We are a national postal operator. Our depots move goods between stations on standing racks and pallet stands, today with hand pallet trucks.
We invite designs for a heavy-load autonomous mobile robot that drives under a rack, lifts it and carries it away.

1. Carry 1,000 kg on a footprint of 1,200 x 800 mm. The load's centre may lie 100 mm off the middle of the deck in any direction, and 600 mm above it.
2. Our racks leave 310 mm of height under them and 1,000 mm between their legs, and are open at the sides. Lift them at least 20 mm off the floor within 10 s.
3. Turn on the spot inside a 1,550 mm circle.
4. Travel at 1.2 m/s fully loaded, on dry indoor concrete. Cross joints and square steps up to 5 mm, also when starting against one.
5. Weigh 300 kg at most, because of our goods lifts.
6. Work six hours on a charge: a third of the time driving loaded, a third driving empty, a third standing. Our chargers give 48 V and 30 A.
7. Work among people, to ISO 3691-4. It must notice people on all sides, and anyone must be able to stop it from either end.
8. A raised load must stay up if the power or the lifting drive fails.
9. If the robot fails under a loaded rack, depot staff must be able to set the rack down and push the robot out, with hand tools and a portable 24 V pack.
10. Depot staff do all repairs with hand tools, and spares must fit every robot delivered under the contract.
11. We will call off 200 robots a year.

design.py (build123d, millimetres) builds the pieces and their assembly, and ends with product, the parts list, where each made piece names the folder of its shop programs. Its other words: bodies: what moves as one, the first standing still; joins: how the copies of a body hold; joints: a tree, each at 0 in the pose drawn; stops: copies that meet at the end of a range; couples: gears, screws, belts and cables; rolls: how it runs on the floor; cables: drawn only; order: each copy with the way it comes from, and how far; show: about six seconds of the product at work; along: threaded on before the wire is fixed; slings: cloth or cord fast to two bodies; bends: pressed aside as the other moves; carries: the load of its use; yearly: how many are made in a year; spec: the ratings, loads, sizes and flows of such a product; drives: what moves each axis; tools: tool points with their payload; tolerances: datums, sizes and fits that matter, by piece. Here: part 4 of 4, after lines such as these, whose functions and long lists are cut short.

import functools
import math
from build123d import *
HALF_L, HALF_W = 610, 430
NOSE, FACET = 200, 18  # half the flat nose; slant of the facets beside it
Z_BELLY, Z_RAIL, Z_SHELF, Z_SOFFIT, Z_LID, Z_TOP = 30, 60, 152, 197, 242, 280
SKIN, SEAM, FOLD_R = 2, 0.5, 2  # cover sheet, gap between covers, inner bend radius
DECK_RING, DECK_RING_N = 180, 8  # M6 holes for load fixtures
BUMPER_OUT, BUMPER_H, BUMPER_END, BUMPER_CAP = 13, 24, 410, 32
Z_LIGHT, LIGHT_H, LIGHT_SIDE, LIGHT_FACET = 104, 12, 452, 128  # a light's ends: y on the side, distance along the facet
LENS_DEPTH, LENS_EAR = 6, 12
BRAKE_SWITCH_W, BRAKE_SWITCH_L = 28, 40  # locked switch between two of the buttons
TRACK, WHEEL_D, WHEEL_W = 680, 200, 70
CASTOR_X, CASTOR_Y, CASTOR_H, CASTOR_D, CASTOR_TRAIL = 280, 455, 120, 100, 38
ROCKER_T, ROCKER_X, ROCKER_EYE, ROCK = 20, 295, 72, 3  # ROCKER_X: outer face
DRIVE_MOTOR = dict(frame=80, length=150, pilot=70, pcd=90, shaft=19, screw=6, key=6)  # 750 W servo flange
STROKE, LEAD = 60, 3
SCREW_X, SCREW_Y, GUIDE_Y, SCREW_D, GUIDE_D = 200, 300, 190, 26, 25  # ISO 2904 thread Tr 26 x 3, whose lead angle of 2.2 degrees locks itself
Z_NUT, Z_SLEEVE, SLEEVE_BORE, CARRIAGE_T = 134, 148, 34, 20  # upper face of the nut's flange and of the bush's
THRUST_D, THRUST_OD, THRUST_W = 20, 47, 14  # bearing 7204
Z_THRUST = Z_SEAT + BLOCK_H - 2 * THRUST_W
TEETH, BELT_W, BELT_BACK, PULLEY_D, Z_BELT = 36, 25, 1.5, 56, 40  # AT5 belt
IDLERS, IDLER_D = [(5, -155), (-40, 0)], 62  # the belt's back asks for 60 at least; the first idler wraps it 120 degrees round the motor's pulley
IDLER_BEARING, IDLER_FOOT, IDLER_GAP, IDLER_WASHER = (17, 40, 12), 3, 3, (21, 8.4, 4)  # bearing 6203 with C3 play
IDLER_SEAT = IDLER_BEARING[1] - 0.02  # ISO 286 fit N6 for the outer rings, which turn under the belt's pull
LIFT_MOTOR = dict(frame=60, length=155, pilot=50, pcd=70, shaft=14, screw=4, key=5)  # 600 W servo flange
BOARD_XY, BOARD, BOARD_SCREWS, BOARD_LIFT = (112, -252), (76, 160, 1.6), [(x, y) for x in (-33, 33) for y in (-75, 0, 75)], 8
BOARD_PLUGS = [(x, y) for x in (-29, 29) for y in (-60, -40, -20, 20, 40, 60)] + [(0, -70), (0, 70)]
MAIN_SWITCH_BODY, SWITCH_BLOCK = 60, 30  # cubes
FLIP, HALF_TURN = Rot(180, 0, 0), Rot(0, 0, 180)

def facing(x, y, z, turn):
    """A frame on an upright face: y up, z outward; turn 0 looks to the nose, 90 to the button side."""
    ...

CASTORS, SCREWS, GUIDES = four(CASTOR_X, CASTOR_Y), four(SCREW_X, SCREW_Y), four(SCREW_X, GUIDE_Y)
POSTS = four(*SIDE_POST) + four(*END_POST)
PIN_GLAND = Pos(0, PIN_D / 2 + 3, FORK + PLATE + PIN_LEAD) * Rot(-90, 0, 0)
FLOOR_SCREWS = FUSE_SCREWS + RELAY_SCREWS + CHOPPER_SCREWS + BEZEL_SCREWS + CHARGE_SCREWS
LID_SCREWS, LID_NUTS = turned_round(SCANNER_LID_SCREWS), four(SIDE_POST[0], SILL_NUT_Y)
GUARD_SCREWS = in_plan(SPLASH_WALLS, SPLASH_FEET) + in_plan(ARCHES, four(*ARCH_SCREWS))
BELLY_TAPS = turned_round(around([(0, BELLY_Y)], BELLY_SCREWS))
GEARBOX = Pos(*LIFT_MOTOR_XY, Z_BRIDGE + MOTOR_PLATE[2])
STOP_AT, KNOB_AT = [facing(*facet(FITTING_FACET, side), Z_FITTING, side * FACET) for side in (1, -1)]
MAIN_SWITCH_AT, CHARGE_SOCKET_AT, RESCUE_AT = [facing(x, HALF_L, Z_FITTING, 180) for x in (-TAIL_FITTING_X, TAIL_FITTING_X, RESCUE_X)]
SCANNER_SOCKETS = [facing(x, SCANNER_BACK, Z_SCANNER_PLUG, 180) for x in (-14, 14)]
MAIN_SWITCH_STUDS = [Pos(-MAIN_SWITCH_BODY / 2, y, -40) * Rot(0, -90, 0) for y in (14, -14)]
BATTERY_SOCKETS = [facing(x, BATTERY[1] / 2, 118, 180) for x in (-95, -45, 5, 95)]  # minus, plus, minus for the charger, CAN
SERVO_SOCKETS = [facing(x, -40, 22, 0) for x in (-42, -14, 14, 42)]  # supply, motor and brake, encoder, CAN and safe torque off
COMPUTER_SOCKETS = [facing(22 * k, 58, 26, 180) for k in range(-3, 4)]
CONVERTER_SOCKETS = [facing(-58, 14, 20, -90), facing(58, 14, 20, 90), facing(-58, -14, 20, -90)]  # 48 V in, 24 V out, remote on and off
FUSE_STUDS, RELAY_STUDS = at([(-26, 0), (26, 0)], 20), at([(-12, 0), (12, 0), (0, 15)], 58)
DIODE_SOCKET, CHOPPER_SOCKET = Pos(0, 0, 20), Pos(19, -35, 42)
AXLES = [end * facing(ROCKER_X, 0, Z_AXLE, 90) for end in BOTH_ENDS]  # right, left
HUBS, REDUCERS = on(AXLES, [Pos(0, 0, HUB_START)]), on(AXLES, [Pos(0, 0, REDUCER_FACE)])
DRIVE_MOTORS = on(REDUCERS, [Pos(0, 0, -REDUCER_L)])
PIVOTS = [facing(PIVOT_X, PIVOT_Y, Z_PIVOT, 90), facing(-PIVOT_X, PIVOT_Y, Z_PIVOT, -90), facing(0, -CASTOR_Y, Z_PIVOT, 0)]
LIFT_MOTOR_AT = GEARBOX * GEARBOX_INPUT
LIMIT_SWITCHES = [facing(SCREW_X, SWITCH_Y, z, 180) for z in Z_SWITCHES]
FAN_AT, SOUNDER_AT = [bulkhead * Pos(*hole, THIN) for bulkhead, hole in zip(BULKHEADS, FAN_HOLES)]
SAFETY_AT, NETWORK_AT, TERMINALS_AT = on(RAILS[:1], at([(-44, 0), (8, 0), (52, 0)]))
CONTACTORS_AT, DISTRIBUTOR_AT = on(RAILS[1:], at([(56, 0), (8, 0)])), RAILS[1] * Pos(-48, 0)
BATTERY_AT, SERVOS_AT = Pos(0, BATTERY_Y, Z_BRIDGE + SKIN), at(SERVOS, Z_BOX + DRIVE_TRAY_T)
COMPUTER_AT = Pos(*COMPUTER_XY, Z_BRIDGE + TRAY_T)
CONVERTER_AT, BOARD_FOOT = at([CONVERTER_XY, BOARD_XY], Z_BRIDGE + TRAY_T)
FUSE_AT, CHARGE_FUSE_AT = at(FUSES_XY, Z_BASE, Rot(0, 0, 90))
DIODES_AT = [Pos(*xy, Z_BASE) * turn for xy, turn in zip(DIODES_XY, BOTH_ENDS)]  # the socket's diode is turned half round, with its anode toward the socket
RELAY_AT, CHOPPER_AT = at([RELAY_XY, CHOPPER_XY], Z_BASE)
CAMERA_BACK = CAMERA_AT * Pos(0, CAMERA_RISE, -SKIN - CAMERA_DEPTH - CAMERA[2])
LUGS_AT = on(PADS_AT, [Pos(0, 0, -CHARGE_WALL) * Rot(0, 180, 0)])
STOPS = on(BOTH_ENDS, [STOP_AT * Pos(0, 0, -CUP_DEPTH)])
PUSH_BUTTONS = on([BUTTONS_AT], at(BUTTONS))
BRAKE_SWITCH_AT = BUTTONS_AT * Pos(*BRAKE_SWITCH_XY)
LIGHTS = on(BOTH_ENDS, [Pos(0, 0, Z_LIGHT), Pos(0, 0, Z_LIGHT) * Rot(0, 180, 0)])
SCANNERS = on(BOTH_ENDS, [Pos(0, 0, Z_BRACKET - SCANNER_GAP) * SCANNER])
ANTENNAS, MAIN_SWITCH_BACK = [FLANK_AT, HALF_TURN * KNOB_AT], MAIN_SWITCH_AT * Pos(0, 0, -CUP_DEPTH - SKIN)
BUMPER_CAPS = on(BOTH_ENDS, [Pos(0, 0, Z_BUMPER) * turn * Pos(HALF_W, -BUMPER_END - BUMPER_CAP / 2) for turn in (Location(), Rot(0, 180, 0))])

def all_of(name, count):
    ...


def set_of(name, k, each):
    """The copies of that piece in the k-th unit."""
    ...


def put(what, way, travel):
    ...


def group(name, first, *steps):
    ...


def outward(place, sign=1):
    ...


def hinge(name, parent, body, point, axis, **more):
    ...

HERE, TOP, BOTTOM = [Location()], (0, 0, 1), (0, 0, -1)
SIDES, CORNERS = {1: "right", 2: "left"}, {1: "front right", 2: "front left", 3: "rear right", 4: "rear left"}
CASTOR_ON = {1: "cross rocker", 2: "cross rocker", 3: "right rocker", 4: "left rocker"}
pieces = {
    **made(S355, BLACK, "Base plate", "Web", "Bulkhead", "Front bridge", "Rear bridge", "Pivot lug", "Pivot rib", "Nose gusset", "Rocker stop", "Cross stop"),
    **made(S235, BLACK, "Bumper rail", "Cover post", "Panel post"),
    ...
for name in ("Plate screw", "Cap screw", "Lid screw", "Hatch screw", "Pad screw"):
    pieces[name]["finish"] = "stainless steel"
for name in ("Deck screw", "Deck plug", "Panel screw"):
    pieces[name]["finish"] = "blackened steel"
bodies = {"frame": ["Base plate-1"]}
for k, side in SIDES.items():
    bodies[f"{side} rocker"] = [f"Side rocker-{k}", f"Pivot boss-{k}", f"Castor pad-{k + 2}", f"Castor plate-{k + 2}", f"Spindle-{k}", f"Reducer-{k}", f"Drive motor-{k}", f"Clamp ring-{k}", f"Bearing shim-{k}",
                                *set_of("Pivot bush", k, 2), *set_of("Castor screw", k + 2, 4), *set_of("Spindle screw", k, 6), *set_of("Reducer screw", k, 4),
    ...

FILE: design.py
bodies["cross rocker"] = ["Cross rocker-1", "Pivot boss-3", *set_of("Pivot bush", 3, 2), *all_of("Castor pad", 2), *all_of("Castor plate", 2), *all_of("Castor screw", 8)]
for k, corner in CORNERS.items():
    bodies[f"{corner} swivel"], bodies[f"{corner} castor"] = [f"Castor fork-{k}"], [f"Castor wheels-{k}"]
    bodies[f"{corner} screw"] = [f"Lift screw-{k}", f"Lock nut-{k}", f"Screw pulley-{k}", f"Lift key-{k}", f"Set screw-{k}", *set_of("Screw bearing inner", k, 2)]
bodies["lift pulley"] = ["Gearbox output-1", "Motor pulley-1", "Lift key-5", "Set screw-5"]
bodies["lift rotor"] = ["Lift rotor-1", "Gearbox input-1", "Lift key-6"]
bodies["deck"] = ["Deck-1", "Carriage-1", *all_of("Nut sleeve", 4), *all_of("Guide sleeve", 4), *all_of("Lift nut", 4), *all_of("Guide bush", 4),
                  *all_of("Nut screw", 16), *all_of("Bush screw", 16), *all_of("Carriage screw", 16), *all_of("Deck screw", 10),
                  *all_of("Thrust plate", 4), *all_of("Ball end screw", 4), *all_of("Shoulder screw", 8), *all_of("Deck plug", DECK_RING_N), "Bellows frame-1"]

# The frame and the rockers are MAG welded; the covers are TIG welded and dressed flush.
joins = [
    *[["Base plate-1", name, "weld"] for name in all_of("Web", 2) + all_of("Bulkhead", 2) + all_of("Pivot lug", 4) + all_of("Pivot rib", 6) + all_of("Nose gusset", 2)
      + all_of("Bumper rail", 2) + all_of("Cover post", 8) + all_of("Panel post", 4) + all_of("Rocker stop", 4) + all_of("Cross stop", 2)],
    *[[web, name, "weld"] for web in all_of("Web", 2) for name in ("Front bridge-1", "Rear bridge-1", "Bulkhead-1", "Bulkhead-2")],
    ["Bulkhead-1", "Front bridge-1", "weld"], ["Bulkhead-2", "Rear bridge-1", "weld"],
    *[[rib, wall, "weld"] for k, inner in ((1, "Web-1"), (2, "Web-2"), (3, "Pivot lug-4")) for rib in set_of("Pivot rib", k, 2) for wall in (inner, f"Pivot lug-{k}")],
    *[[gusset, wall, "weld"] for gusset in all_of("Nose gusset", 2) for wall in ("Bulkhead-1", "Pivot lug-4")],
    *[["Bulkhead-1", stop, "weld"] for stop in all_of("Cross stop", 2)],
    *[["Cross rocker-1", name, "weld"] for name in ("Pivot boss-3", "Castor pad-1", "Castor pad-2")],
    *[[f"Pivot boss-{k}", bush, "press"] for k in (1, 2, 3) for bush in set_of("Pivot bush", k, 2)],
    *[["Lid-1", nut, "press"] for nut in all_of("Lid nut", len(LID_NUTS))],
    *[["Device rail-1", name, "clamp"] for name in ("Safety controller-1", "Network switch-1", "Control terminals-1")],
    *[["Device rail-2", name, "clamp"] for name in ("Contactor-1", "Contactor-2", "Distribution block-1")],
    ["Front skirt-1", "Button frame-1", "weld"],
    ["Rear skirt-1", "Stop cup-3", "weld"],
    *[[f"Harness guide-{k}", collar, "weld"] for k in SIDES for collar in set_of("Sleeve collar", k, 2)],
    ["Bellows sill-1", "Bellows-1", "glue"], ["Bellows frame-1", "Bellows-1", "glue"],
    *[[f"Light lens-{k}", f"Light strip-{k}", "glue"] for k in CORNERS]]
for k, skirt_name in ((1, "Front skirt-1"), (2, "Rear skirt-1")):
    joins += [[f"Side rocker-{k}", f"Pivot boss-{k}", "weld"], [f"Side rocker-{k}", f"Castor pad-{k + 2}", "weld"],
              *[[f"Web-{k}", stop, "weld"] for stop in set_of("Rocker stop", k, 2)], [f"Drive cap-{k}", f"End cap-{k}", "press"],
              *[[f"Wheel hub-{k}", name, "press"] for name in (f"Tyre-{k}", f"Hub seal-{k}", *set_of("Wheel bearing cup", k, 2))],
              *[[f"Idler roller-{k}", outer, "press"] for outer in set_of("Idler bearing outer", k, 2)],
              [f"Battery strap-{k}", f"Strap pad-{k}", "glue"], [f"Bumper rail-{k}", f"Cable bush-{k}", "press"],
              [skirt_name, f"Shelf-{k}", "weld"], [skirt_name, f"Stop cup-{k}", "weld"], [f"Shelf-{k}", f"Liner-{k}", "weld"], [f"Liner-{k}", f"Soffit-{k}", "weld"],
              [f"Soffit-{k}", f"Nose band-{k}", "weld"], [f"Soffit-{k}", f"Side band-{k}", "weld"], [f"Cap wall-{k}", f"Cap top-{k}", "weld"],
              *[[skirt_name, lens, "glue"] for lens in set_of("Light lens", k, 2)], *[[skirt_name, nut, "press"] for nut in set_of("Hatch nut", k, 4)],
              *[[f"Bumper rail-{k}", name, "glue"] for name in (f"Bumper-{k}", *set_of("Bumper cap", k, 2))]]

# The rockers are passive, and only an uneven floor swings them; the two buffers let the front axle take a share of the roll moment. Loaded, the controller keeps to 0.5 m/s2 and to steps of 5 mm.
# The three load pins give the load's weight and centre as the lift takes it up. Over 1,000 kg, or further than 100 mm from the deck's middle, the safety controller only lets the deck down again.
# With the load over 50 mm aft it bars reversing. With the load forward, the computer takes steps tail first.
joints = [{"name": "lift", "type": "slide", "on": "frame", "moves": "deck", "at": [SCREW_X, -GUIDE_Y, Z_SLEEVE], "axis": list(TOP), "range": [0, STROKE]},
          hinge("cross rocker", "frame", "cross rocker", PIVOTS[2].position, (0, 1, 0), range=[-ROCK, ROCK]),
          hinge("lift pulley", "frame", "lift pulley", GEARBOX.position, TOP),
          hinge("lift rotor", "frame", "lift rotor", LIFT_MOTOR_AT.position, (1, 0, 0))]
couples = [{"follows": "lift pulley", "drive": "front right screw", "between": ["Motor pulley-1", "Screw pulley-1"], "belt": "Belt-1"},
           *[{"follows": f"{corner} screw", "drive": "lift pulley", "between": [f"Screw pulley-{k}", "Motor pulley-1"], "belt": "Belt-1"} for k, corner in CORNERS.items() if k > 1],
           {"follows": "lift rotor", "drive": "lift pulley", "ratio": 16, "between": ["Gearbox input-1", "Gearbox output-1"], "unit": True}]
stops = [{"joint": "lift", "at": 0, "between": ["Guide bush-1", "Rest pad-1"]}, {"joint": "lift", "at": STROKE, "between": ["Guide bush-1", "Stop disc-1"]},
         {"joint": "cross rocker", "at": ROCK, "between": ["Cross rocker-1", "Cross stop-1"]}, {"joint": "cross rocker", "at": -ROCK, "between": ["Cross rocker-1", "Cross stop-2"]}]
for k, side in SIDES.items():
    joints += [hinge(f"{side} rocker", "frame", f"{side} rocker", PIVOTS[k - 1].position, (1, 0, 0), range=[-ROCK, ROCK]),
               hinge(f"{side} wheel", f"{side} rocker", f"{side} wheel", (HUBS[k - 1] * Pos(0, 0, WHEEL_W / 2)).position, (1, 0, 0)),
               hinge(f"{side} rotor", f"{side} rocker", f"{side} rotor", DRIVE_MOTORS[k - 1].position, (1, 0, 0)),
               hinge(f"{side} idler", "frame", f"{side} idler", (*IDLERS[k - 1], Z_BELT + BELT_W / 2), TOP)]
    couples += [{"follows": f"{side} rotor", "drive": f"{side} wheel", "ratio": 25, "between": [f"Reducer input-{k}", f"Reducer output-{k}"], "unit": True},
                {"follows": f"{side} idler", "drive": "lift pulley", "between": [f"Idler roller-{k}", "Motor pulley-1"], "belt": "Belt-1", "crossed": True}]
    stops += [{"joint": f"{side} rocker", "at": angle, "between": [f"Side rocker-{k}", stop]} for angle, stop in zip((-ROCK, ROCK), set_of("Rocker stop", k, 2))]
for k, corner in CORNERS.items():
    x, y = CASTORS[k - 1]
    joints += [hinge(f"{corner} swivel", CASTOR_ON[k], f"{corner} swivel", (x, y, CASTOR_H - 10), TOP),
               hinge(f"{corner} castor", f"{corner} swivel", f"{corner} castor", (x, y + CASTOR_TRAIL, CASTOR_D / 2), (1, 0, 0)),
               hinge(f"{corner} screw", "frame", f"{corner} screw", (*SCREWS[k - 1], Z_THRUST + THRUST_W), TOP)]
    couples += [{"follows": f"{corner} screw", "drive": "lift", "ratio": -360 / LEAD, "between": [f"Lift screw-{k}", f"Lift nut-{k}"], "unit": True}]

RIGHT, LEFT, FRONT, REAR = (1, 0, 0), (-1, 0, 0), (0, -1, 0), (0, 1, 0)
DROP = 320  # from clear above the robot


def castor_steps(k):
    return [put([f"Castor plate-{k}", f"Castor fork-{k}", f"Castor wheels-{k}"], BOTTOM, 130), put(set_of("Castor screw", k, 4), BOTTOM, 130)]


def side_rocker_steps(k):
    out, back = outward(AXLES[k - 1]), outward(AXLES[k - 1], -1)
    return [group(f"rocker {k}", f"Side rocker-{k}", put(f"Pivot boss-{k}", out, 80), put(f"Castor pad-{k + 2}", BOTTOM, 120), put(f"Pivot bush-{2 * k - 1}", out, 40),
                  put(f"Pivot bush-{2 * k}", back, 40), *castor_steps(k + 2), put(f"Spindle-{k}", out, 60), put(set_of("Spindle screw", k, 6), out, 100)),
            put(f"@rocker {k}", TOP, DROP)]


def drive_steps(k):
    """The gear motor goes out through the web's window; the wheel comes in through the side panel's opening."""
    out, back = outward(AXLES[k - 1]), outward(AXLES[k - 1], -1)
    inner, outer = zip(set_of("Wheel bearing cone", k, 2), set_of("Wheel bearing cup", k, 2))
    return [
        group(f"motor {k}", [f"Drive motor-{k}", f"Drive rotor-{k}"], put(f"Rotor key-{k}", Plane(AXLES[k - 1]).x_dir, 50)),
        group(f"gear motor {k}", [f"Reducer-{k}", f"Reducer output-{k}", f"Reducer input-{k}"], put(f"@motor {k}", back, 60), put(set_of("Drive motor screw", k, 4), back, 170)),
        {"put": [f"@gear motor {k}"], "path": [[122 * v for v in back], [0, 0, DROP]]}, put(set_of("Reducer screw", k, 4), out, 140),
        group(f"wheel {k}", f"Wheel hub-{k}", put(f"Tyre-{k}", out, 80), put(list(inner), back, 50), put(f"Hub seal-{k}", back, 30), put(list(outer), out, 50)),
        put(f"@wheel {k}", out, 140), put(f"Bearing shim-{k}", out, 140), put(f"Clamp ring-{k}", out, 140),
        put(set_of("Ring screw", k, 4), out, 140), put(f"Drive cap-{k}", out, 140), put(set_of("Hub screw", k, 6), out, 140), put(f"End cap-{k}", out, 140)]


def pin_steps(k):
    out = outward(PIVOTS[k - 1])
    return [put(f"Load pin-{k}", out, 240), {"put": [f"Pin keeper-{k}"], "path": [[0, 0, -7], [25 * v for v in out], [0, 0, DROP]]}, put(set_of("Keeper screw", k, 2), out, 160)]


def idler_steps(k, *aside):
    lower, upper = zip(set_of("Idler bearing inner", k, 2), set_of("Idler bearing outer", k, 2))
    return [group(f"idler {k}", f"Idler roller-{k}", put(list(upper), TOP, 30), put(f"Idler spacer-{k}", BOTTOM, 30), put(list(lower), BOTTOM, 30), put(f"Idler pin-{k}", BOTTOM, 40)),
            {"put": [f"@idler {k}"], "path": [*aside, [0, 0, DROP]]}, put(f"Idler pin screw-{k}", BOTTOM, 40), put(f"Idler washer-{k}", TOP, DROP), put(f"Idler screw-{k}", TOP, DROP)]


def lift_steps(k):
    lower, upper = zip(set_of("Screw bearing inner", k, 2), set_of("Screw bearing outer", k, 2))
    return [
        group(f"block {k}", f"Bearing block-{k}", put(list(lower), TOP, 50), put(list(upper), TOP, 30)),
        group(f"screw unit {k}", [f"Lift screw-{k}", f"Lift nut-{k}"], put(f"Nut sleeve-{k}", TOP, 130), put(set_of("Nut screw", k, 4), BOTTOM, 140),
              put(f"Bearing cap-{k}", BOTTOM, 90), put(f"@block {k}", BOTTOM, 90), put(f"Lock nut-{k}", BOTTOM, 60), put(f"Lift key-{k}", RIGHT, 50),
              put(f"Screw pulley-{k}", BOTTOM, 50), put(f"Set screw-{k}", FRONT, 50)),
        put(f"@screw unit {k}", TOP, DROP), put(set_of("Block screw", k, 4), TOP, DROP),
        group(f"post {k}", f"Post foot-{k}", put(f"Guide post-{k}", TOP, 60), put(f"Post screw-{k}", BOTTOM, 30), put(f"Rest pad-{k}", TOP, 140)),
        put(f"@post {k}", TOP, DROP), put(set_of("Foot screw", k, 4), TOP, DROP),
        group(f"guide {k}", f"Guide sleeve-{k}", put(f"Guide bush-{k}", BOTTOM, 70), put(set_of("Bush screw", k, 4), BOTTOM, 30)),
        put(f"@guide {k}", TOP, DROP), put(f"Stop disc-{k}", TOP, 40), put(f"Disc screw-{k}", TOP, 40)]


def cover_steps(k, skirt_name, welded, *fittings):
    out, back = outward(STOPS[k - 1]), outward(STOPS[k - 1], -1)
    lights = [step for n in (2 * k - 1, 2 * k) for way in [[-v for v in (Plane(LIGHTS[n - 1]).from_local_coords(Vector(1, 0).rotate(Axis.Z, FACET / 2 - 45)) - LIGHTS[n - 1].position).normalized()]]
              for step in (put(f"Light lens-{n}", way, 150), put(f"Light strip-{n}", way, 150))]
    return [group(f"band {k}", f"Soffit-{k}", put(f"Nose band-{k}", TOP, 50), put(f"Side band-{k}", TOP, 50)),
            group(f"cover {k}", skirt_name, put(set_of("Hatch nut", k, 4), RIGHT, 20), put(f"Stop cup-{k}", out, 40), *welded, put(f"Shelf-{k}", TOP, 30), put(f"Liner-{k}", TOP, 30), put(f"@band {k}", TOP, 30), *lights,
                  put(f"Stop legend-{k}", out, 40), put(f"Stop button-{k}", out, 60), put(f"Panel nut-{k}", back, 60), *fittings,
                  put(f"Antenna-{k}", outward(ANTENNAS[k - 1]), 30), put(f"Antenna nut-{k}", outward(ANTENNAS[k - 1], -1), 30)),
            put(f"@cover {k}", TOP, DROP)]


def corner_steps(k):
    return [group(f"scanner {k}", f"Scanner bracket-{k}", put([f"Scanner base-{k}", f"Scanner head-{k}"], BOTTOM, 30), put(set_of("Scanner screw", k, 3), TOP, 30),
                  put(set_of("Levelling screw", k, 3), TOP, 30)),
            put(f"@scanner {k}", TOP, 130), put(set_of("Bracket screw", k, 2), TOP, 60),
            group(f"cap {k}", f"Cap top-{k}", put(f"Cap wall-{k}", outward(SCANNERS[k - 1] * Rot(90, 0, 0)), 120)), put(f"@cap {k}", TOP, 90), put(set_of("Cap screw", k, 4), TOP, 50),
            put(f"Side panel-{k}", outward(AXLES[k - 1]), 70), put(set_of("Panel screw", k, 2), outward(AXLES[k - 1]), 30),
            put(f"Bumper-{k}", (FRONT, REAR)[k - 1], 200), *[put(f"Bumper cap-{n}", Plane(BUMPER_CAPS[n - 1]).x_dir, 30) for n in (2 * k - 1, 2 * k)]]


order = [
    {"put": ["Base plate-1"]},
    group("box", "Web-1", put(["Front bridge-1", "Rear bridge-1"], LEFT, 30), put("Web-2", LEFT, 30)),
    put("@box", TOP, 30), put(all_of("Bulkhead", 2), TOP, DROP), put(all_of("Pivot rib", 6), TOP, DROP), put(all_of("Nose gusset", 2), TOP, DROP), put(all_of("Pivot lug", 4), TOP, DROP),
    put(all_of("Rocker stop", 4) + all_of("Cross stop", 2), TOP, DROP),
    put(all_of("Cover post", 8) + all_of("Panel post", 4), TOP, DROP), put("Bumper rail-1", FRONT, 250), put("Bumper rail-2", REAR, 250),
    # The frame is now machined and coated; nothing on it stands higher than the webs.
    put(all_of("Scanner post", 2), TOP, DROP), put(set_of("Scanner post screw", 1, 4), FRONT, 300), put(set_of("Scanner post screw", 2, 4), REAR, 300),
    put("Cable bush-1", LEFT, 20), put("Cable bush-2", RIGHT, 20), put(all_of("Buffer", 2), TOP, DROP), put(all_of("Buffer screw", 2), BOTTOM, 40),
    put(["Fan-1", "Sounder-1"], TOP, DROP), put(all_of("Fan screw", 4), FRONT, 300), put(all_of("Sounder screw", 4), REAR, 300),
    *[step for k in CORNERS for step in lift_steps(k)],
    group("lift motor", ["Lift motor-1", "Lift rotor-1"], put("Lift key-6", REAR, 40)),
    group("lift drive", ["Gearbox-1", "Gearbox output-1", "Gearbox input-1"], put("Motor plate-1", BOTTOM, 60), put(all_of("Gearbox screw", 4), BOTTOM, 60),
          put("@lift motor", LEFT, 60), put(all_of("Lift motor screw", 4), LEFT, 150), put("Lift key-5", RIGHT, 80), put("Motor pulley-1", BOTTOM, 50), put("Set screw-5", FRONT, 60)),
    put("@lift drive", TOP, DROP),
    group("limits", "Switch bracket-1", put(all_of("Limit switch", 2), FRONT, 60), put(["Switch nut-1", "Switch nut-3"], REAR, 30), put(["Switch nut-2", "Switch nut-4"], FRONT, 50)),
    put("@limits", TOP, DROP), put(all_of("Switch bracket screw", 2), TOP, DROP),
    put(set_of("Splash wall", 1, 2), TOP, DROP), put(set_of("Guard screw", 1, 4), TOP, DROP),
    group("signal rail", "Device rail-1", put("Safety controller-1", FRONT, 110), put("Network switch-1", REAR, 120), put("Control terminals-1", REAR, 90)),
    group("power rail", "Device rail-2", put("Contactor-2", FRONT, 130), put("Contactor-1", FRONT, 90), put("Distribution block-1", REAR, 100)),
    put("@signal rail", TOP, DROP), put("@power rail", TOP, DROP), put(set_of("Rail screw", 1, 2), RIGHT, 200), put(set_of("Rail screw", 2, 2), LEFT, 200),
    *[step for k in SIDES for step in side_rocker_steps(k) + pin_steps(k) + drive_steps(k)],
    # The belt is fed in through the belly's openings and looped over the pulleys' free ends, with the four nuts held square and run up to one height gauge (a tooth is 0.08 mm).
    # It goes onto the motor's pulley last, with the motor plate slid in; the tension screw then draws it to 700 N (113 Hz on a 400 mm span), and the plate is clamped. A worn belt is changed the same way.
    *idler_steps(1, [0, 0, 40], [0, -40, 0]), *idler_steps(2), {"put": ["Belt-1"], "in_place": "threaded"}, put("Tension screw-1", LEFT, 40), put(all_of("Motor plate screw", 4), TOP, DROP),
    put(all_of("Belly cover", 2), BOTTOM, 40), put(all_of("Belly screw", len(BELLY_TAPS)), BOTTOM, 40),
    group("rocker 3", "Cross rocker-1", put("Pivot boss-3", FRONT, 80), put(all_of("Castor pad", 2), BOTTOM, 80), put("Pivot bush-5", FRONT, 40), put("Pivot bush-6", REAR, 40), *castor_steps(1), *castor_steps(2)),
    put("@rocker 3", TOP, DROP), *pin_steps(3),
    group("electronics", "Electronics tray-1", put(["Computer-1", "Converter-1"], TOP, 30), put(all_of("Device screw", 8), TOP, 80), put(all_of("Board pillar", 6), TOP, 80),
          put("IO board-1", TOP, 80), put(all_of("Board screw", 6), TOP, 80)),
    put("@electronics", TOP, DROP), put(all_of("Tray screw", 4), TOP, DROP),
    *[group(f"strap {k}", f"Battery strap-{k}", put(f"Strap pad-{k}", BOTTOM, 160)) for k in (1, 2)],
    put("Battery tray-1", TOP, DROP), put("Battery-1", TOP, DROP), put("@strap 1", TOP, DROP), put("@strap 2", TOP, DROP), put(all_of("Strap screw", 4), TOP, DROP),
    put("Drive tray-1", TOP, DROP), put(all_of("Tie screw", 4), TOP, DROP), put(all_of("Servo drive", 3), TOP, DROP), put(all_of("Servo screw", 12), TOP, DROP),
    put(all_of("Cable tray pillar", 4), TOP, DROP), put(all_of("Cable tray", 2), TOP, DROP), put(all_of("Cable tray screw", 4), TOP, DROP),
    *[group(f"harness guide {k}", f"Harness guide-{k}", put(set_of("Sleeve collar", k, 2), TOP, 30)) for k in SIDES],
    put("@harness guide 1", TOP, DROP), put("@harness guide 2", TOP, DROP), put(all_of("Harness guide screw", 4), TOP, DROP),
    group("camera", "Camera bezel-1", put("Camera-1", FRONT, 80), put(all_of("Camera screw", 2), REAR, 20)),
    group("charger", "Charge block-1", put(all_of("Charge pad", 2), REAR, 20), put(all_of("Pad screw", 2), REAR, 40), put(all_of("Pad spacer", 2), FRONT, 40),
          put(all_of("Cable lug", 2), FRONT, 40), put(all_of("Pad nut", 2), FRONT, 40)),
    put("@camera", TOP, DROP), put("@charger", TOP, DROP), put(["Main fuse-1", "Charge fuse-1", *all_of("Blocking diode", 2), "Charge contactor-1", "Brake chopper-1"], TOP, DROP),
    put(all_of("Floor screw", len(FLOOR_SCREWS)), TOP, DROP), put(all_of("Wheel arch", 2), TOP, DROP),
    {"put": set_of("Splash wall", 2, 2), "path": [[0, 30, 0], [0, 0, DROP]]}, put(all_of("Guard screw", len(GUARD_SCREWS))[4:], TOP, DROP),
    group("buttons", "Button plate-1", *[put([f"{name} button-1", f"Button cap-{n + 1}"], RIGHT, 40) for n, name in enumerate(("Start", "Reset", "Release"))], put(all_of("Panel nut", 5)[2:], LEFT, 40),
          put("Brake switch lock-1", RIGHT, 40), put("Brake switch-1", LEFT, 60)),
    *cover_steps(1, "Front skirt-1", [put("Button frame-1", LEFT, 60)], put("@buttons", RIGHT, 50), put(all_of("Plate screw", 4), RIGHT, 20),
                 put("Switch knob-1", outward(KNOB_AT), 30), put("Switch block-1", outward(KNOB_AT, -1), 60)),
    *cover_steps(2, "Rear skirt-1", [put("Stop cup-3", REAR, 40)], put("Main switch handle-1", REAR, 40), put("Main switch-1", FRONT, 60),
                 put(["Charge socket-1", "Rescue socket-1"], REAR, 60), put(["Socket nut-1", "Rescue socket nut-1"], FRONT, 60)),
    put(all_of("Fuse hatch", 2), LEFT, 30), put(all_of("Hatch screw", 8), LEFT, 30),
    put(all_of("Pillar washer", 8), TOP, 130), put(all_of("Cover pillar", 8), TOP, 130), *corner_steps(1), *corner_steps(2),
    group("lid", "Lid-1", put(all_of("Lid nut", len(LID_NUTS)), BOTTOM, 30)),
    put("@lid", TOP, 60), put(all_of("Lid screw", len(LID_SCREWS)), TOP, 50),
    # The ball end screws are turned down until all four bear. The lift is then run through its stroke, and the guide sleeves are tightened last, where they have found their place.
    put(all_of("Thrust plate", 4), TOP, 30), put("Carriage-1", TOP, 30), put(all_of("Ball end screw", 4), TOP, 30), put(all_of("Shoulder screw", 8), TOP, 40),
    put(all_of("Carriage screw", 16), TOP, 40),
    group("bellows", "Bellows sill-1", put("Bellows-1", TOP, 30), put("Bellows frame-1", TOP, 30)),
    put("@bellows", TOP, 40), put(all_of("Pillar screw", len(POSTS)) + all_of("Sill screw", len(LID_NUTS)), TOP, 50),
    put("Deck-1", TOP, 30), put(all_of("Deck screw", 10) + all_of("Deck plug", DECK_RING_N), TOP, 30)]


def plug(frame, socket=Location(), depth=0, body="frame"):
    return frame * socket * Pos(0, 0, depth), body


def terminal(device, along, out, height):
    """A terminal on top of a device on a rail: along the rail, and out from the web."""
    return plug(device, Pos(along, height / 2, out) * Rot(-90, 0, 0))


def cable(d, finish, start, leave, *way):
    """From a plug straight out by leave, through corners that each set x, y or z anew, and straight into the last plug. Bends are 3.2 d."""
    *turns, arrive, end = way
    first, last = Plane(start[0]), Plane(end[0])
    corners = [first.origin, first.origin + first.z_dir * leave]
    for turn in turns:
        corners.append(Vector(*[turn.get(axis, old) for axis, old in zip("xyz", corners[-1])]))
    corners += [last.origin + last.z_dir * arrive, last.origin]
    ways, marks = [(b - a).normalized() for a, b in zip(corners, corners[1:])], [(corners[0], first.z_dir)]
    for corner, before, after in zip(corners[1:], ways, ways[1:]):
        reach = 3.2 * d * math.tan(math.radians(before.get_angle(after) / 2))
        marks += [mark for mark in ((corner - before * reach, before), (corner + after * reach, after)) if (mark[0] - marks[-1][0]).length > 2]
    marks = [mark for mark in marks if (mark[0] - corners[-1]).length > 2] + [(corners[-1], ways[-1])]
    return {"d": d, "finish": finish, "through": [[start[1] if k < 3 else "frame", [round(v, 2) for v in point], [round(v, 4) for v in way]] for k, (point, way) in enumerate(marks)]}


to = dict
RED, DARK, ORANGE, GREEN, YELLOW, SLATE, BLUE = [f"{colour} rubber" for colour in ("#b3231c", "black", "#e07818", "#2e8b4a", "#d8bc20", "#77797c", "#2a5db0")]
LANE = [194 + 7 * k for k in range(6)]  # levels of the harness above the box
BATTERY_MINUS, BATTERY_PLUS, BATTERY_CAN = [plug(BATTERY_AT, BATTERY_SOCKETS[k], 8) for k in (0, 1, 3)]
LIFT_DRIVE, LEFT_DRIVE, RIGHT_DRIVE = [[plug(servo, place, 8) for place in SERVO_SOCKETS] for servo in SERVOS_AT]
PC = [plug(COMPUTER_AT, place, 8) for place in COMPUTER_SOCKETS]
IO = [plug(BOARD_FOOT, Pos(*point), BOARD_LIFT + BOARD[2]) for point in BOARD_PLUGS]

SAFE = [terminal(SAFETY_AT, along, out, 96) for out in (11, 25, 39, 53) for along in (-26, -13, 0, 13, 26)]
NET = [terminal(NETWORK_AT, along, out, 96) for out in (14, 32, 50) for along in (-7, 7)]
VOLTS = [terminal(TERMINALS_AT, along, out, 70) for out in (12, 28) for along in (-18, 0, 18)]
BUS = {name: terminal(DISTRIBUTOR_AT, along, out, 80) for name, along, out in (("plus", 7, 49), ("minus", -21, 31), ("lift", -21, 49), ("left", 7, 31), ("right", 21, 13), ("chopper", -7, 49),
                                                                              ("tap", 21, 49), ("converter plus", -7, 13), ("converter minus", -21, 13))}
FIRST, SECOND = [{name: terminal(contactor, along, out, 80) for name, along, out in (("in", 0, 50), ("second clamp of in", 10, 50), ("out", 0, 14), ("coil", 16, 14))} for contactor in CONTACTORS_AT]
SWITCH_IN, SWITCH_OUT = [plug(MAIN_SWITCH_BACK, stud, 16) for stud in MAIN_SWITCH_STUDS]
RIGHT_MOTOR, LEFT_MOTOR, DECK_MOTOR = [
    [plug(motor, Pos(side * 0.2 * size["frame"], 0.2 * size["frame"], -size["length"]) * FLIP, 0, body) for side in (-1, 1)]
    for motor, size, body in zip([*DRIVE_MOTORS, LIFT_MOTOR_AT], (DRIVE_MOTOR, DRIVE_MOTOR, LIFT_MOTOR), ("right rocker", "left rocker", "frame"))]
SCAN = [[plug(scanner, place, 10) for place in SCANNER_SOCKETS] for scanner in SCANNERS]
LAMP = [plug(light, facing(HALF_W - LENS_DEPTH - 1.5, -LIGHT_SIDE, 0, 180)) for light in LIGHTS]
PAD_PLUS, PAD_MINUS = [plug(lug, Pos(0, 26, 5) * Rot(-90, 0, 0)) for lug in LUGS_AT]
SOCKET_PLUS, SOCKET_MINUS, SOCKET_PILOT = [plug(CHARGE_SOCKET_AT, Pos(*point) * FLIP, 45) for point in ((-4, -6), (6, 0), (-4, 7))]
PAD_DIODE, SOCKET_DIODE = [[plug(diode, stud, 8) for stud in FUSE_STUDS] for diode in DIODES_AT]  # anode, cathode
WEIGHT = [plug(pivot, PIN_GLAND) for pivot in PIVOTS]
BRAKE_FEED, LIFT_RELEASE, LEFT_RELEASE, RIGHT_RELEASE = [plug(BRAKE_SWITCH_AT, Pos(*point) * FLIP, SKIN + BRAKE_SWITCH_L) for point in ((9, -8), (3, 6), (-3, 6), (-9, 6))]
LIFT_BRAKE, LEFT_BRAKE, RIGHT_BRAKE = [plug(servo, SERVO_SOCKETS[1] * Pos(9, 0), 8) for servo in SERVOS_AT]  # beside the motor's cable, in the same plug

# Supply rails
#   48 V, 100 A peak, 16 mm2: battery > main fuse > main switch > in and out of the first contactor > in and out of the second > distribution block.
#     From there a 40 A fuse and 2 x 6 mm2 to each wheel's drive (19 A rated, 57 A peak in the motor), a 30 A fuse and two 4 mm2 cores to the brake chopper, and a 20 A fuse and 2 x 2.5 mm2 to the lift's drive (15 A).
#     The chopper lies on the drives' side of the contactors, and takes the 1.4 kJ of a loaded stop at 3.4 kW when the battery is full, cold or cut off.
#   48 V, 30 A charging, 6 mm2: plus pad > first blocking diode > charge contactor > 40 A charge fuse > main fuse; the minus pad goes to the battery.
#     The 50 A socket for a hand charger joins after the contactor, through the second diode, and so charges a flat battery. The diodes keep pads and socket dead.
#   24 V, 10 A: converter, fed through a 10 A fuse from ahead of the contactors > control terminals > safety controller, network switch, computer, IO board.
#     The knob on the nose switches the converter on and off by its remote input. A 24 V pack on the rescue socket feeds the terminals in its stead, so that the brakes can be released.
#     The locked brake switch hangs on the second clamp of the pack's feed, and so is dead without the pack. It feeds both poles of the lift's brake in position 1, and of all three brakes in position 2.
#   3.3 V, 0.1 A: regulator on the IO board.   5 V: the computer's USB port, for the camera.
# Loads and inputs
#   Lift, left and right motor with their brakes: servo drives 1, 2 and 3, orange cables (wheels 4 x 4 mm2, lift 4 x 1.5 mm2, each with a brake pair); their encoders: green cables.
#   Scanners, stop buttons, bumpers, load pins, the charging socket's pilot contacts, reset and release button: safety controller, yellow cables, on two channels.
#     On a trip the drives brake along a watched ramp (safe stop 1). It then cuts their torque, both poles of each brake's 24 V, and each contactor's coil by an output of its own.
#     A plug in the charging socket bridges the pilot contacts, which keeps the torque and the contactors off until it is pulled.
#   CAN, the encoders' second channels and 24 V for the drives' logic and brakes run with the torque-off wires, 12 cores; the computer, the IO board and the battery are on the same bus.
#   Lights, fan, sounder and charge contactor: switches on the IO board. Limit switches, start button and the first diode's signal that a dock is there: its inputs.
cables = [
    cable(8, RED, BATTERY_PLUS, 46, to(x=-312), to(y=230), to(x=-368, y=175, z=165), 40, plug(FUSE_AT, FUSE_STUDS[0], 8)),
    cable(8, RED, plug(FUSE_AT, FUSE_STUDS[1] * Pos(-4, 0), 8), 34, to(x=-366, y=215, z=160), to(x=-324, y=270, z=200), to(y=398), to(x=-92), to(z=118), to(x=-72, y=470), 27, SWITCH_IN),
    cable(8, RED, SWITCH_OUT, 27, to(y=398), to(z=213), to(x=-271), to(y=335), to(y=260, z=LANE[0]), to(y=-150), to(x=-256, y=-210), to(y=-299), 49, FIRST["in"]),
    cable(8, RED, FIRST["out"], 30, 30, SECOND["in"]),
    cable(8, RED, SECOND["out"], 30, 30, BUS["plus"]),
    cable(8, DARK, BATTERY_MINUS, 34, to(x=-284), to(y=320), to(y=260, z=LANE[0]), to(y=-120), 49, BUS["minus"]),
    cable(9, DARK, BUS["lift"], 60, to(y=-112), to(x=-208), 30, LIFT_DRIVE[0]),
    cable(11, DARK, BUS["left"], 75, to(y=-128), to(x=-42), 36, LEFT_DRIVE[0]),
    cable(11, DARK, BUS["right"], 75, to(y=-143), to(x=124), 36, RIGHT_DRIVE[0]),
    cable(8, DARK, BUS["chopper"], 32, 90, plug(CHOPPER_AT, CHOPPER_SOCKET, 8)),
    cable(4, RED, FIRST["second clamp of in"], 40, to(x=-328, y=-280), to(y=-245), 40, BUS["tap"]),
    cable(4, RED, BUS["converter plus"], 38, to(x=-262, y=-140), to(x=-215, y=-120), to(y=-94, z=150), 43, plug(CONVERTER_AT, CONVERTER_SOCKETS[0] * Pos(3, 0), 5)),
    cable(4, DARK, BUS["converter minus"], 36, to(x=-272, y=-130), to(x=-225, y=-112), to(y=-88, z=150), 53, plug(CONVERTER_AT, CONVERTER_SOCKETS[0] * Pos(-3, 0), 5)),
    cable(4, SLATE, plug(KNOB_AT, Pos(SWITCH_BLOCK / 2, 0, -22) * Rot(0, 90, 0)), 23, to(x=-152, y=-560), to(y=-480), to(z=LANE[0]), to(y=-400), to(y=-360, z=180), to(y=-170), to(y=-135, z=150), to(x=-195, y=-119), 23, plug(CONVERTER_AT, CONVERTER_SOCKETS[2], 5)),

    cable(6, RED, PAD_PLUS, 26, 61, PAD_DIODE[0]),
    cable(6, RED, PAD_DIODE[1], 64, 26, plug(RELAY_AT, RELAY_STUDS[1], 8)),
    cable(6, RED, SOCKET_PLUS, 30, to(x=110, y=500), 32, SOCKET_DIODE[0]),
    cable(6, RED, SOCKET_DIODE[1], 50, to(x=10, y=432, z=135), 36, plug(RELAY_AT, RELAY_STUDS[0] * Pos(0, -3.5), 8)),
    cable(6, RED, plug(RELAY_AT, RELAY_STUDS[0] * Pos(0, 3.5), 8), 50, to(x=-90, y=410, z=200), to(x=-335), to(y=355), to(x=-360, y=335, z=150), 36, plug(CHARGE_FUSE_AT, FUSE_STUDS[1], 8)),
    cable(6, RED, plug(CHARGE_FUSE_AT, FUSE_STUDS[0], 8), 30, 30, plug(FUSE_AT, FUSE_STUDS[1] * Pos(4.5, 0), 8)),
    cable(6, DARK, PAD_MINUS, 20, to(y=440), to(x=0, y=372), 32, plug(BATTERY_AT, BATTERY_SOCKETS[2] * Pos(-5, 0), 8)),
    cable(6, DARK, SOCKET_MINUS, 24, to(x=70, y=520, z=130), to(y=420), to(x=25, y=362, z=150), 22, plug(BATTERY_AT, BATTERY_SOCKETS[2] * Pos(5, 0), 8)),

    cable(5, BLUE, plug(CONVERTER_AT, CONVERTER_SOCKETS[1], 5), 24, to(y=-122, z=96), to(x=56, y=-170), to(z=150), to(x=150, y=-232, z=180), to(x=250), 40, VOLTS[2]),
    cable(4, BLUE, VOLTS[4], 30, to(x=328), to(y=-240), 17, SAFE[19]),
    cable(4, BLUE, VOLTS[3], 28, 15, NET[5]),
    cable(4, BLUE, VOLTS[0], 40, to(x=255, y=-239), to(x=-40), to(y=-159), 54, PC[3]),
    cable(4, BLUE, VOLTS[1], 47, to(x=250, y=-232), to(x=150), 91, IO[13]),
    cable(4, BLUE, plug(RESCUE_AT, FLIP, 16), 60, to(x=108, y=470), to(z=LANE[0]), to(y=432), to(x=293), 54, VOLTS[5]),
    cable(4, BLUE, terminal(TERMINALS_AT, 9, 28, 70), 20, to(x=366), 22, BRAKE_FEED),
    cable(3, ORANGE, LIFT_RELEASE, 22, to(z=215), to(x=336, z=238), to(y=-68), to(x=-171), 20, LIFT_BRAKE),
    cable(3, ORANGE, LEFT_RELEASE, 22, to(z=215), to(x=330, z=238), to(y=-74), to(x=-5), 26, LEFT_BRAKE),
    cable(3, ORANGE, RIGHT_RELEASE, 22, to(z=215), to(x=324, z=238), to(y=-80), to(x=161), 32, RIGHT_BRAKE),

    cable(12, ORANGE, LEFT_MOTOR[0], 60, to(y=-146, z=108), to(z=202), 40, LEFT_DRIVE[1]),
    cable(5, GREEN, LEFT_MOTOR[1], 24, to(y=-64, z=130), to(z=179), to(x=12, y=-83, z=190), 16, LEFT_DRIVE[2]),
    cable(12, ORANGE, RIGHT_MOTOR[0], 42, to(y=-155), to(x=123, z=LANE[1]), 40, RIGHT_DRIVE[1]),
    cable(5, GREEN, RIGHT_MOTOR[1], 30, to(z=164), to(x=88), to(x=180, y=-66), to(z=185), 17, RIGHT_DRIVE[2]),
    cable(10, ORANGE, DECK_MOTOR[0], 40, to(x=-180, z=202), 33, LIFT_DRIVE[1]),
    cable(5, GREEN, DECK_MOTOR[1], 40, to(x=-152, z=196), 20, LIFT_DRIVE[2]),
    cable(7, YELLOW, LIFT_DRIVE[3], 23, to(y=-125, z=LANE[5]), to(x=304, y=-126), 75, SAFE[12]),
    cable(7, YELLOW, LEFT_DRIVE[3], 23, to(y=-116, z=LANE[5]), to(x=314), to(y=-220, z=LANE[3]), 64, SAFE[13]),
    cable(7, YELLOW, RIGHT_DRIVE[3], 23, to(y=-106, z=LANE[5]), to(x=324), to(y=-200, z=LANE[2]), 50, SAFE[14]),
    cable(4, YELLOW, SAFE[4], 69, to(x=245, y=-240), to(x=-245), 77, SECOND["coil"]),
    cable(4, YELLOW, SAFE[3], 69, to(x=245, y=-248), to(x=-245), 77, FIRST["coil"]),

    cable(6, YELLOW, SCAN[0][1], 14, to(y=-380), to(x=290, y=-350), 57, SAFE[5]),
    cable(5, GREEN, SCAN[0][0], 30, to(y=-400, z=LANE[4]), to(x=332, y=-340), to(y=-260), 50, NET[4]),
    cable(6, YELLOW, SCAN[1][1], 14, to(x=286, z=LANE[2]), to(y=-200), 62, SAFE[6]),
    cable(5, GREEN, SCAN[1][0], 28, to(x=293), to(y=-189), 64, NET[3]),
    cable(4, YELLOW, plug(STOPS[0], FLIP, 25), 15, to(x=160, y=-540), to(y=-477), to(z=LANE[1]), to(y=-400), to(x=276, y=-380), 48, SAFE[0]),
    cable(4, YELLOW, plug(STOPS[1], FLIP, 25), 13, to(x=-195), to(x=-170, y=517), to(x=-112), to(y=470), to(z=186), to(x=-112, y=448, z=LANE[1]), to(x=286), to(x=292, y=-257, z=204), 59, SAFE[7]),
    cable(4, YELLOW, plug(BUMPER_CAPS[0], Rot(0, -90, 0)), 36, to(y=-372), to(x=358), to(z=LANE[0]), 37, SAFE[15]),
    cable(4, YELLOW, plug(BUMPER_CAPS[2], Rot(0, -90, 0)), 36, to(x=-384), to(x=-352, y=372, z=137), to(z=LANE[2]), to(y=421), to(x=272), to(y=-200), 51, SAFE[8]),
    cable(4, YELLOW, WEIGHT[0], 106, to(x=279), to(y=100, z=LANE[4]), to(x=279, y=-202), 75, SAFE[11]),
    cable(4, YELLOW, WEIGHT[1], 106, to(x=-244), to(y=80, z=LANE[0]), to(y=-255), to(x=-130), to(x=-60, z=LANE[4]), to(x=245), 69, SAFE[1]),
    cable(4, YELLOW, WEIGHT[2], 14, to(x=80), to(y=-477), to(z=LANE[0]), to(y=-390), to(x=304), 41, SAFE[10]),
    cable(4, YELLOW, SOCKET_PILOT, 95, to(y=432), to(y=413, z=185), to(z=LANE[1]), to(x=279, z=LANE[0]), to(y=-197), to(x=330), to(y=-285), 38, SAFE[16]),
    cable(4, YELLOW, plug(PUSH_BUTTONS[1], FLIP, 28), 46, to(z=175), 22, SAFE[17]),
    cable(4, YELLOW, plug(PUSH_BUTTONS[2], FLIP, 28), 46, to(z=182), 29, SAFE[18]),

    cable(5, GREEN, PC[5], 57, to(z=187), to(y=-246), to(x=255), 34, NET[0]),
    cable(4, SLATE, PC[4], 54, to(z=173), to(y=-257), to(x=150, z=180), to(x=250), 27, SAFE[2]),
    cable(4, SLATE, PC[6], 54, to(z=139), to(x=50, y=-192), 43, IO[5]),
    cable(4, SLATE, BATTERY_CAN, 24, to(x=265, z=LANE[1]), to(y=-200), 48, SAFE[9]),
    cable(4, DARK, plug(CAMERA_BACK, Pos(36, 0) * FLIP), 16, to(x=72), to(y=-477), to(z=187), to(y=-384), to(x=-62), to(y=-159), 54, PC[2]),
    cable(3, DARK, plug(ANTENNAS[0], FLIP, 16), 25, to(x=-350, y=-362, z=140), to(z=187), to(x=-106), to(y=-162), 51, PC[0]),
    cable(3, DARK, plug(ANTENNAS[1], FLIP, 16), 16, to(x=172, y=560), to(x=154, y=520), to(y=477), to(z=180), to(y=399), to(x=220, z=LANE[0]), to(x=266), to(y=-247), to(x=-84), to(y=-162), 51, PC[1]),

    cable(3, SLATE, LAMP[0], 72, to(x=352, y=-380), to(z=156), to(z=LANE[5]), to(x=141), 126, IO[6]),
    cable(3, SLATE, LAMP[1], 30, to(x=-385), to(x=-350, y=-374), to(z=LANE[1]), to(x=60), 105, IO[0]),
    cable(3, SLATE, LAMP[2], 72, to(x=-346), to(z=LANE[3]), to(y=414), to(x=258, z=LANE[2]), to(y=-252), to(x=160), 112, IO[8]),
    cable(3, SLATE, LAMP[3], 72, to(x=351), to(z=LANE[3]), to(x=251), to(y=326, z=LANE[2]), to(y=-243), to(x=166), 93, IO[7]),
    cable(3, SLATE, plug(FAN_AT, Pos(0, 40, 12) * Rot(-90, 0, 0)), 18, to(x=95, y=-330), 84, IO[1]),
    cable(3, SLATE, plug(SOUNDER_AT, Pos(0, 40, 2.5) * Rot(-90, 0, 0)), 28, to(x=243), to(y=-232), to(x=160), to(x=130, y=-245, z=LANE[2]), 105, IO[2]),
    cable(3, SLATE, plug(RELAY_AT, RELAY_STUDS[2], 8), 92, to(y=385), to(x=248), to(y=-237), to(x=110), 98, IO[3]),
    cable(3, SLATE, plug(DIODES_AT[0], DIODE_SOCKET, 8), 40, to(y=469), to(z=LANE[0]), to(y=392), to(x=253), to(y=-242), to(x=136, y=-248, z=LANE[1]), to(y=-200), 80, IO[11]),
    cable(3, SLATE, plug(LIMIT_SWITCHES[0], FLIP, 32), 20, to(x=226, y=80), to(z=LANE[5]), to(x=251), to(y=20, z=LANE[3]), to(y=-238), to(x=165), 119, IO[9]),
    cable(3, SLATE, plug(LIMIT_SWITCHES[1], FLIP, 32), 38, to(z=LANE[5]), to(x=244), to(y=10, z=LANE[3]), to(y=-232), to(x=160), 119, IO[10]),
    cable(3, SLATE, plug(PUSH_BUTTONS[0], FLIP, 28), 46, to(z=182), to(x=330, y=-344), to(x=140), 84, IO[12]),
]

product = {
    "name": "Heavy-load autonomous mobile robot",
    "yearly": 200,
    "pieces": pieces,
    "bodies": bodies,
    "joins": joins,
    "joints": joints,
    "stops": stops,
    "couples": couples,
    "slings": [["Bellows-1", "frame", "deck"]],
    "bends": [[buffer, "Cross rocker-1"] for buffer in all_of("Buffer", 2)],
    # Wheels: 2.4 and 7.2 N m x 25 x 0.9; together they push 3.2 kN, and a 5 mm step asks for 1.9 kN with the load in the middle and 2.7 with it 100 mm forward.
    # Lift: 1.91 N m x 16 x 0.92, and 1.75 N m a kN in the screws at a friction of 0.1. The drive's current limit keeps it to 18 kN, or 1,100 N on the belt's twelve teeth in mesh.
    # The screws hold the load by themselves, so the belt only moves it; a stroke that doesn't reach its limit switch when the motor's encoder expects it stops the robot.
    "drives": [*[{"joint": f"{side} wheel", "by": [f"Drive motor-{k}", f"Drive rotor-{k}"], "rated": 54, "peak": 160, "speed": 840, "brake": True} for k, side in SIDES.items()],
               {"joint": "lift", "by": ["Lift motor-1", "Lift rotor-1"], "rated": 16000, "peak": 18000, "speed": 9, "brake": True}],
    "tools": [{"on": "Deck-1", "at": [0, 0, Z_TOP], "payload_kg": 1000}],
    "rolls": {"along": list(FRONT), "wheels": [[f"{side} wheel", f"Tyre-{k}"] for k, side in SIDES.items()] + [[f"{corner} castor", f"Castor wheels-{k}"] for k, corner in CORNERS.items()]},
    "carries": [{"on": ["Deck-1"], "newtons": 9810}],
    "tolerances": {"Idler roller": {"features": [{"at": [IDLER_SEAT / 2, 0, z + IDLER_BEARING[2] / 2], "size": "JS6"} for z in (0, IDLER_BEARING[2] + IDLER_GAP)]}},
    "cables": cables,
    "order": order,
    "show": [{"light": True, "seconds": 0.5}, {"move": {"roll": 400}, "seconds": 1.5}, {"move": {"lift": STROKE}, "seconds": 1.5}, {"move": {"roll": 800}, "seconds": 1.5}, {"move": {"lift": 0}, "seconds": 1.5}],
    "spec": {"grams": 250000, "size": [2 * (HALF_W + BUMPER_OUT), 2 * (HALF_L + BUMPER_OUT), Z_TOP], "volts": 48, "run_hours": 6},
}
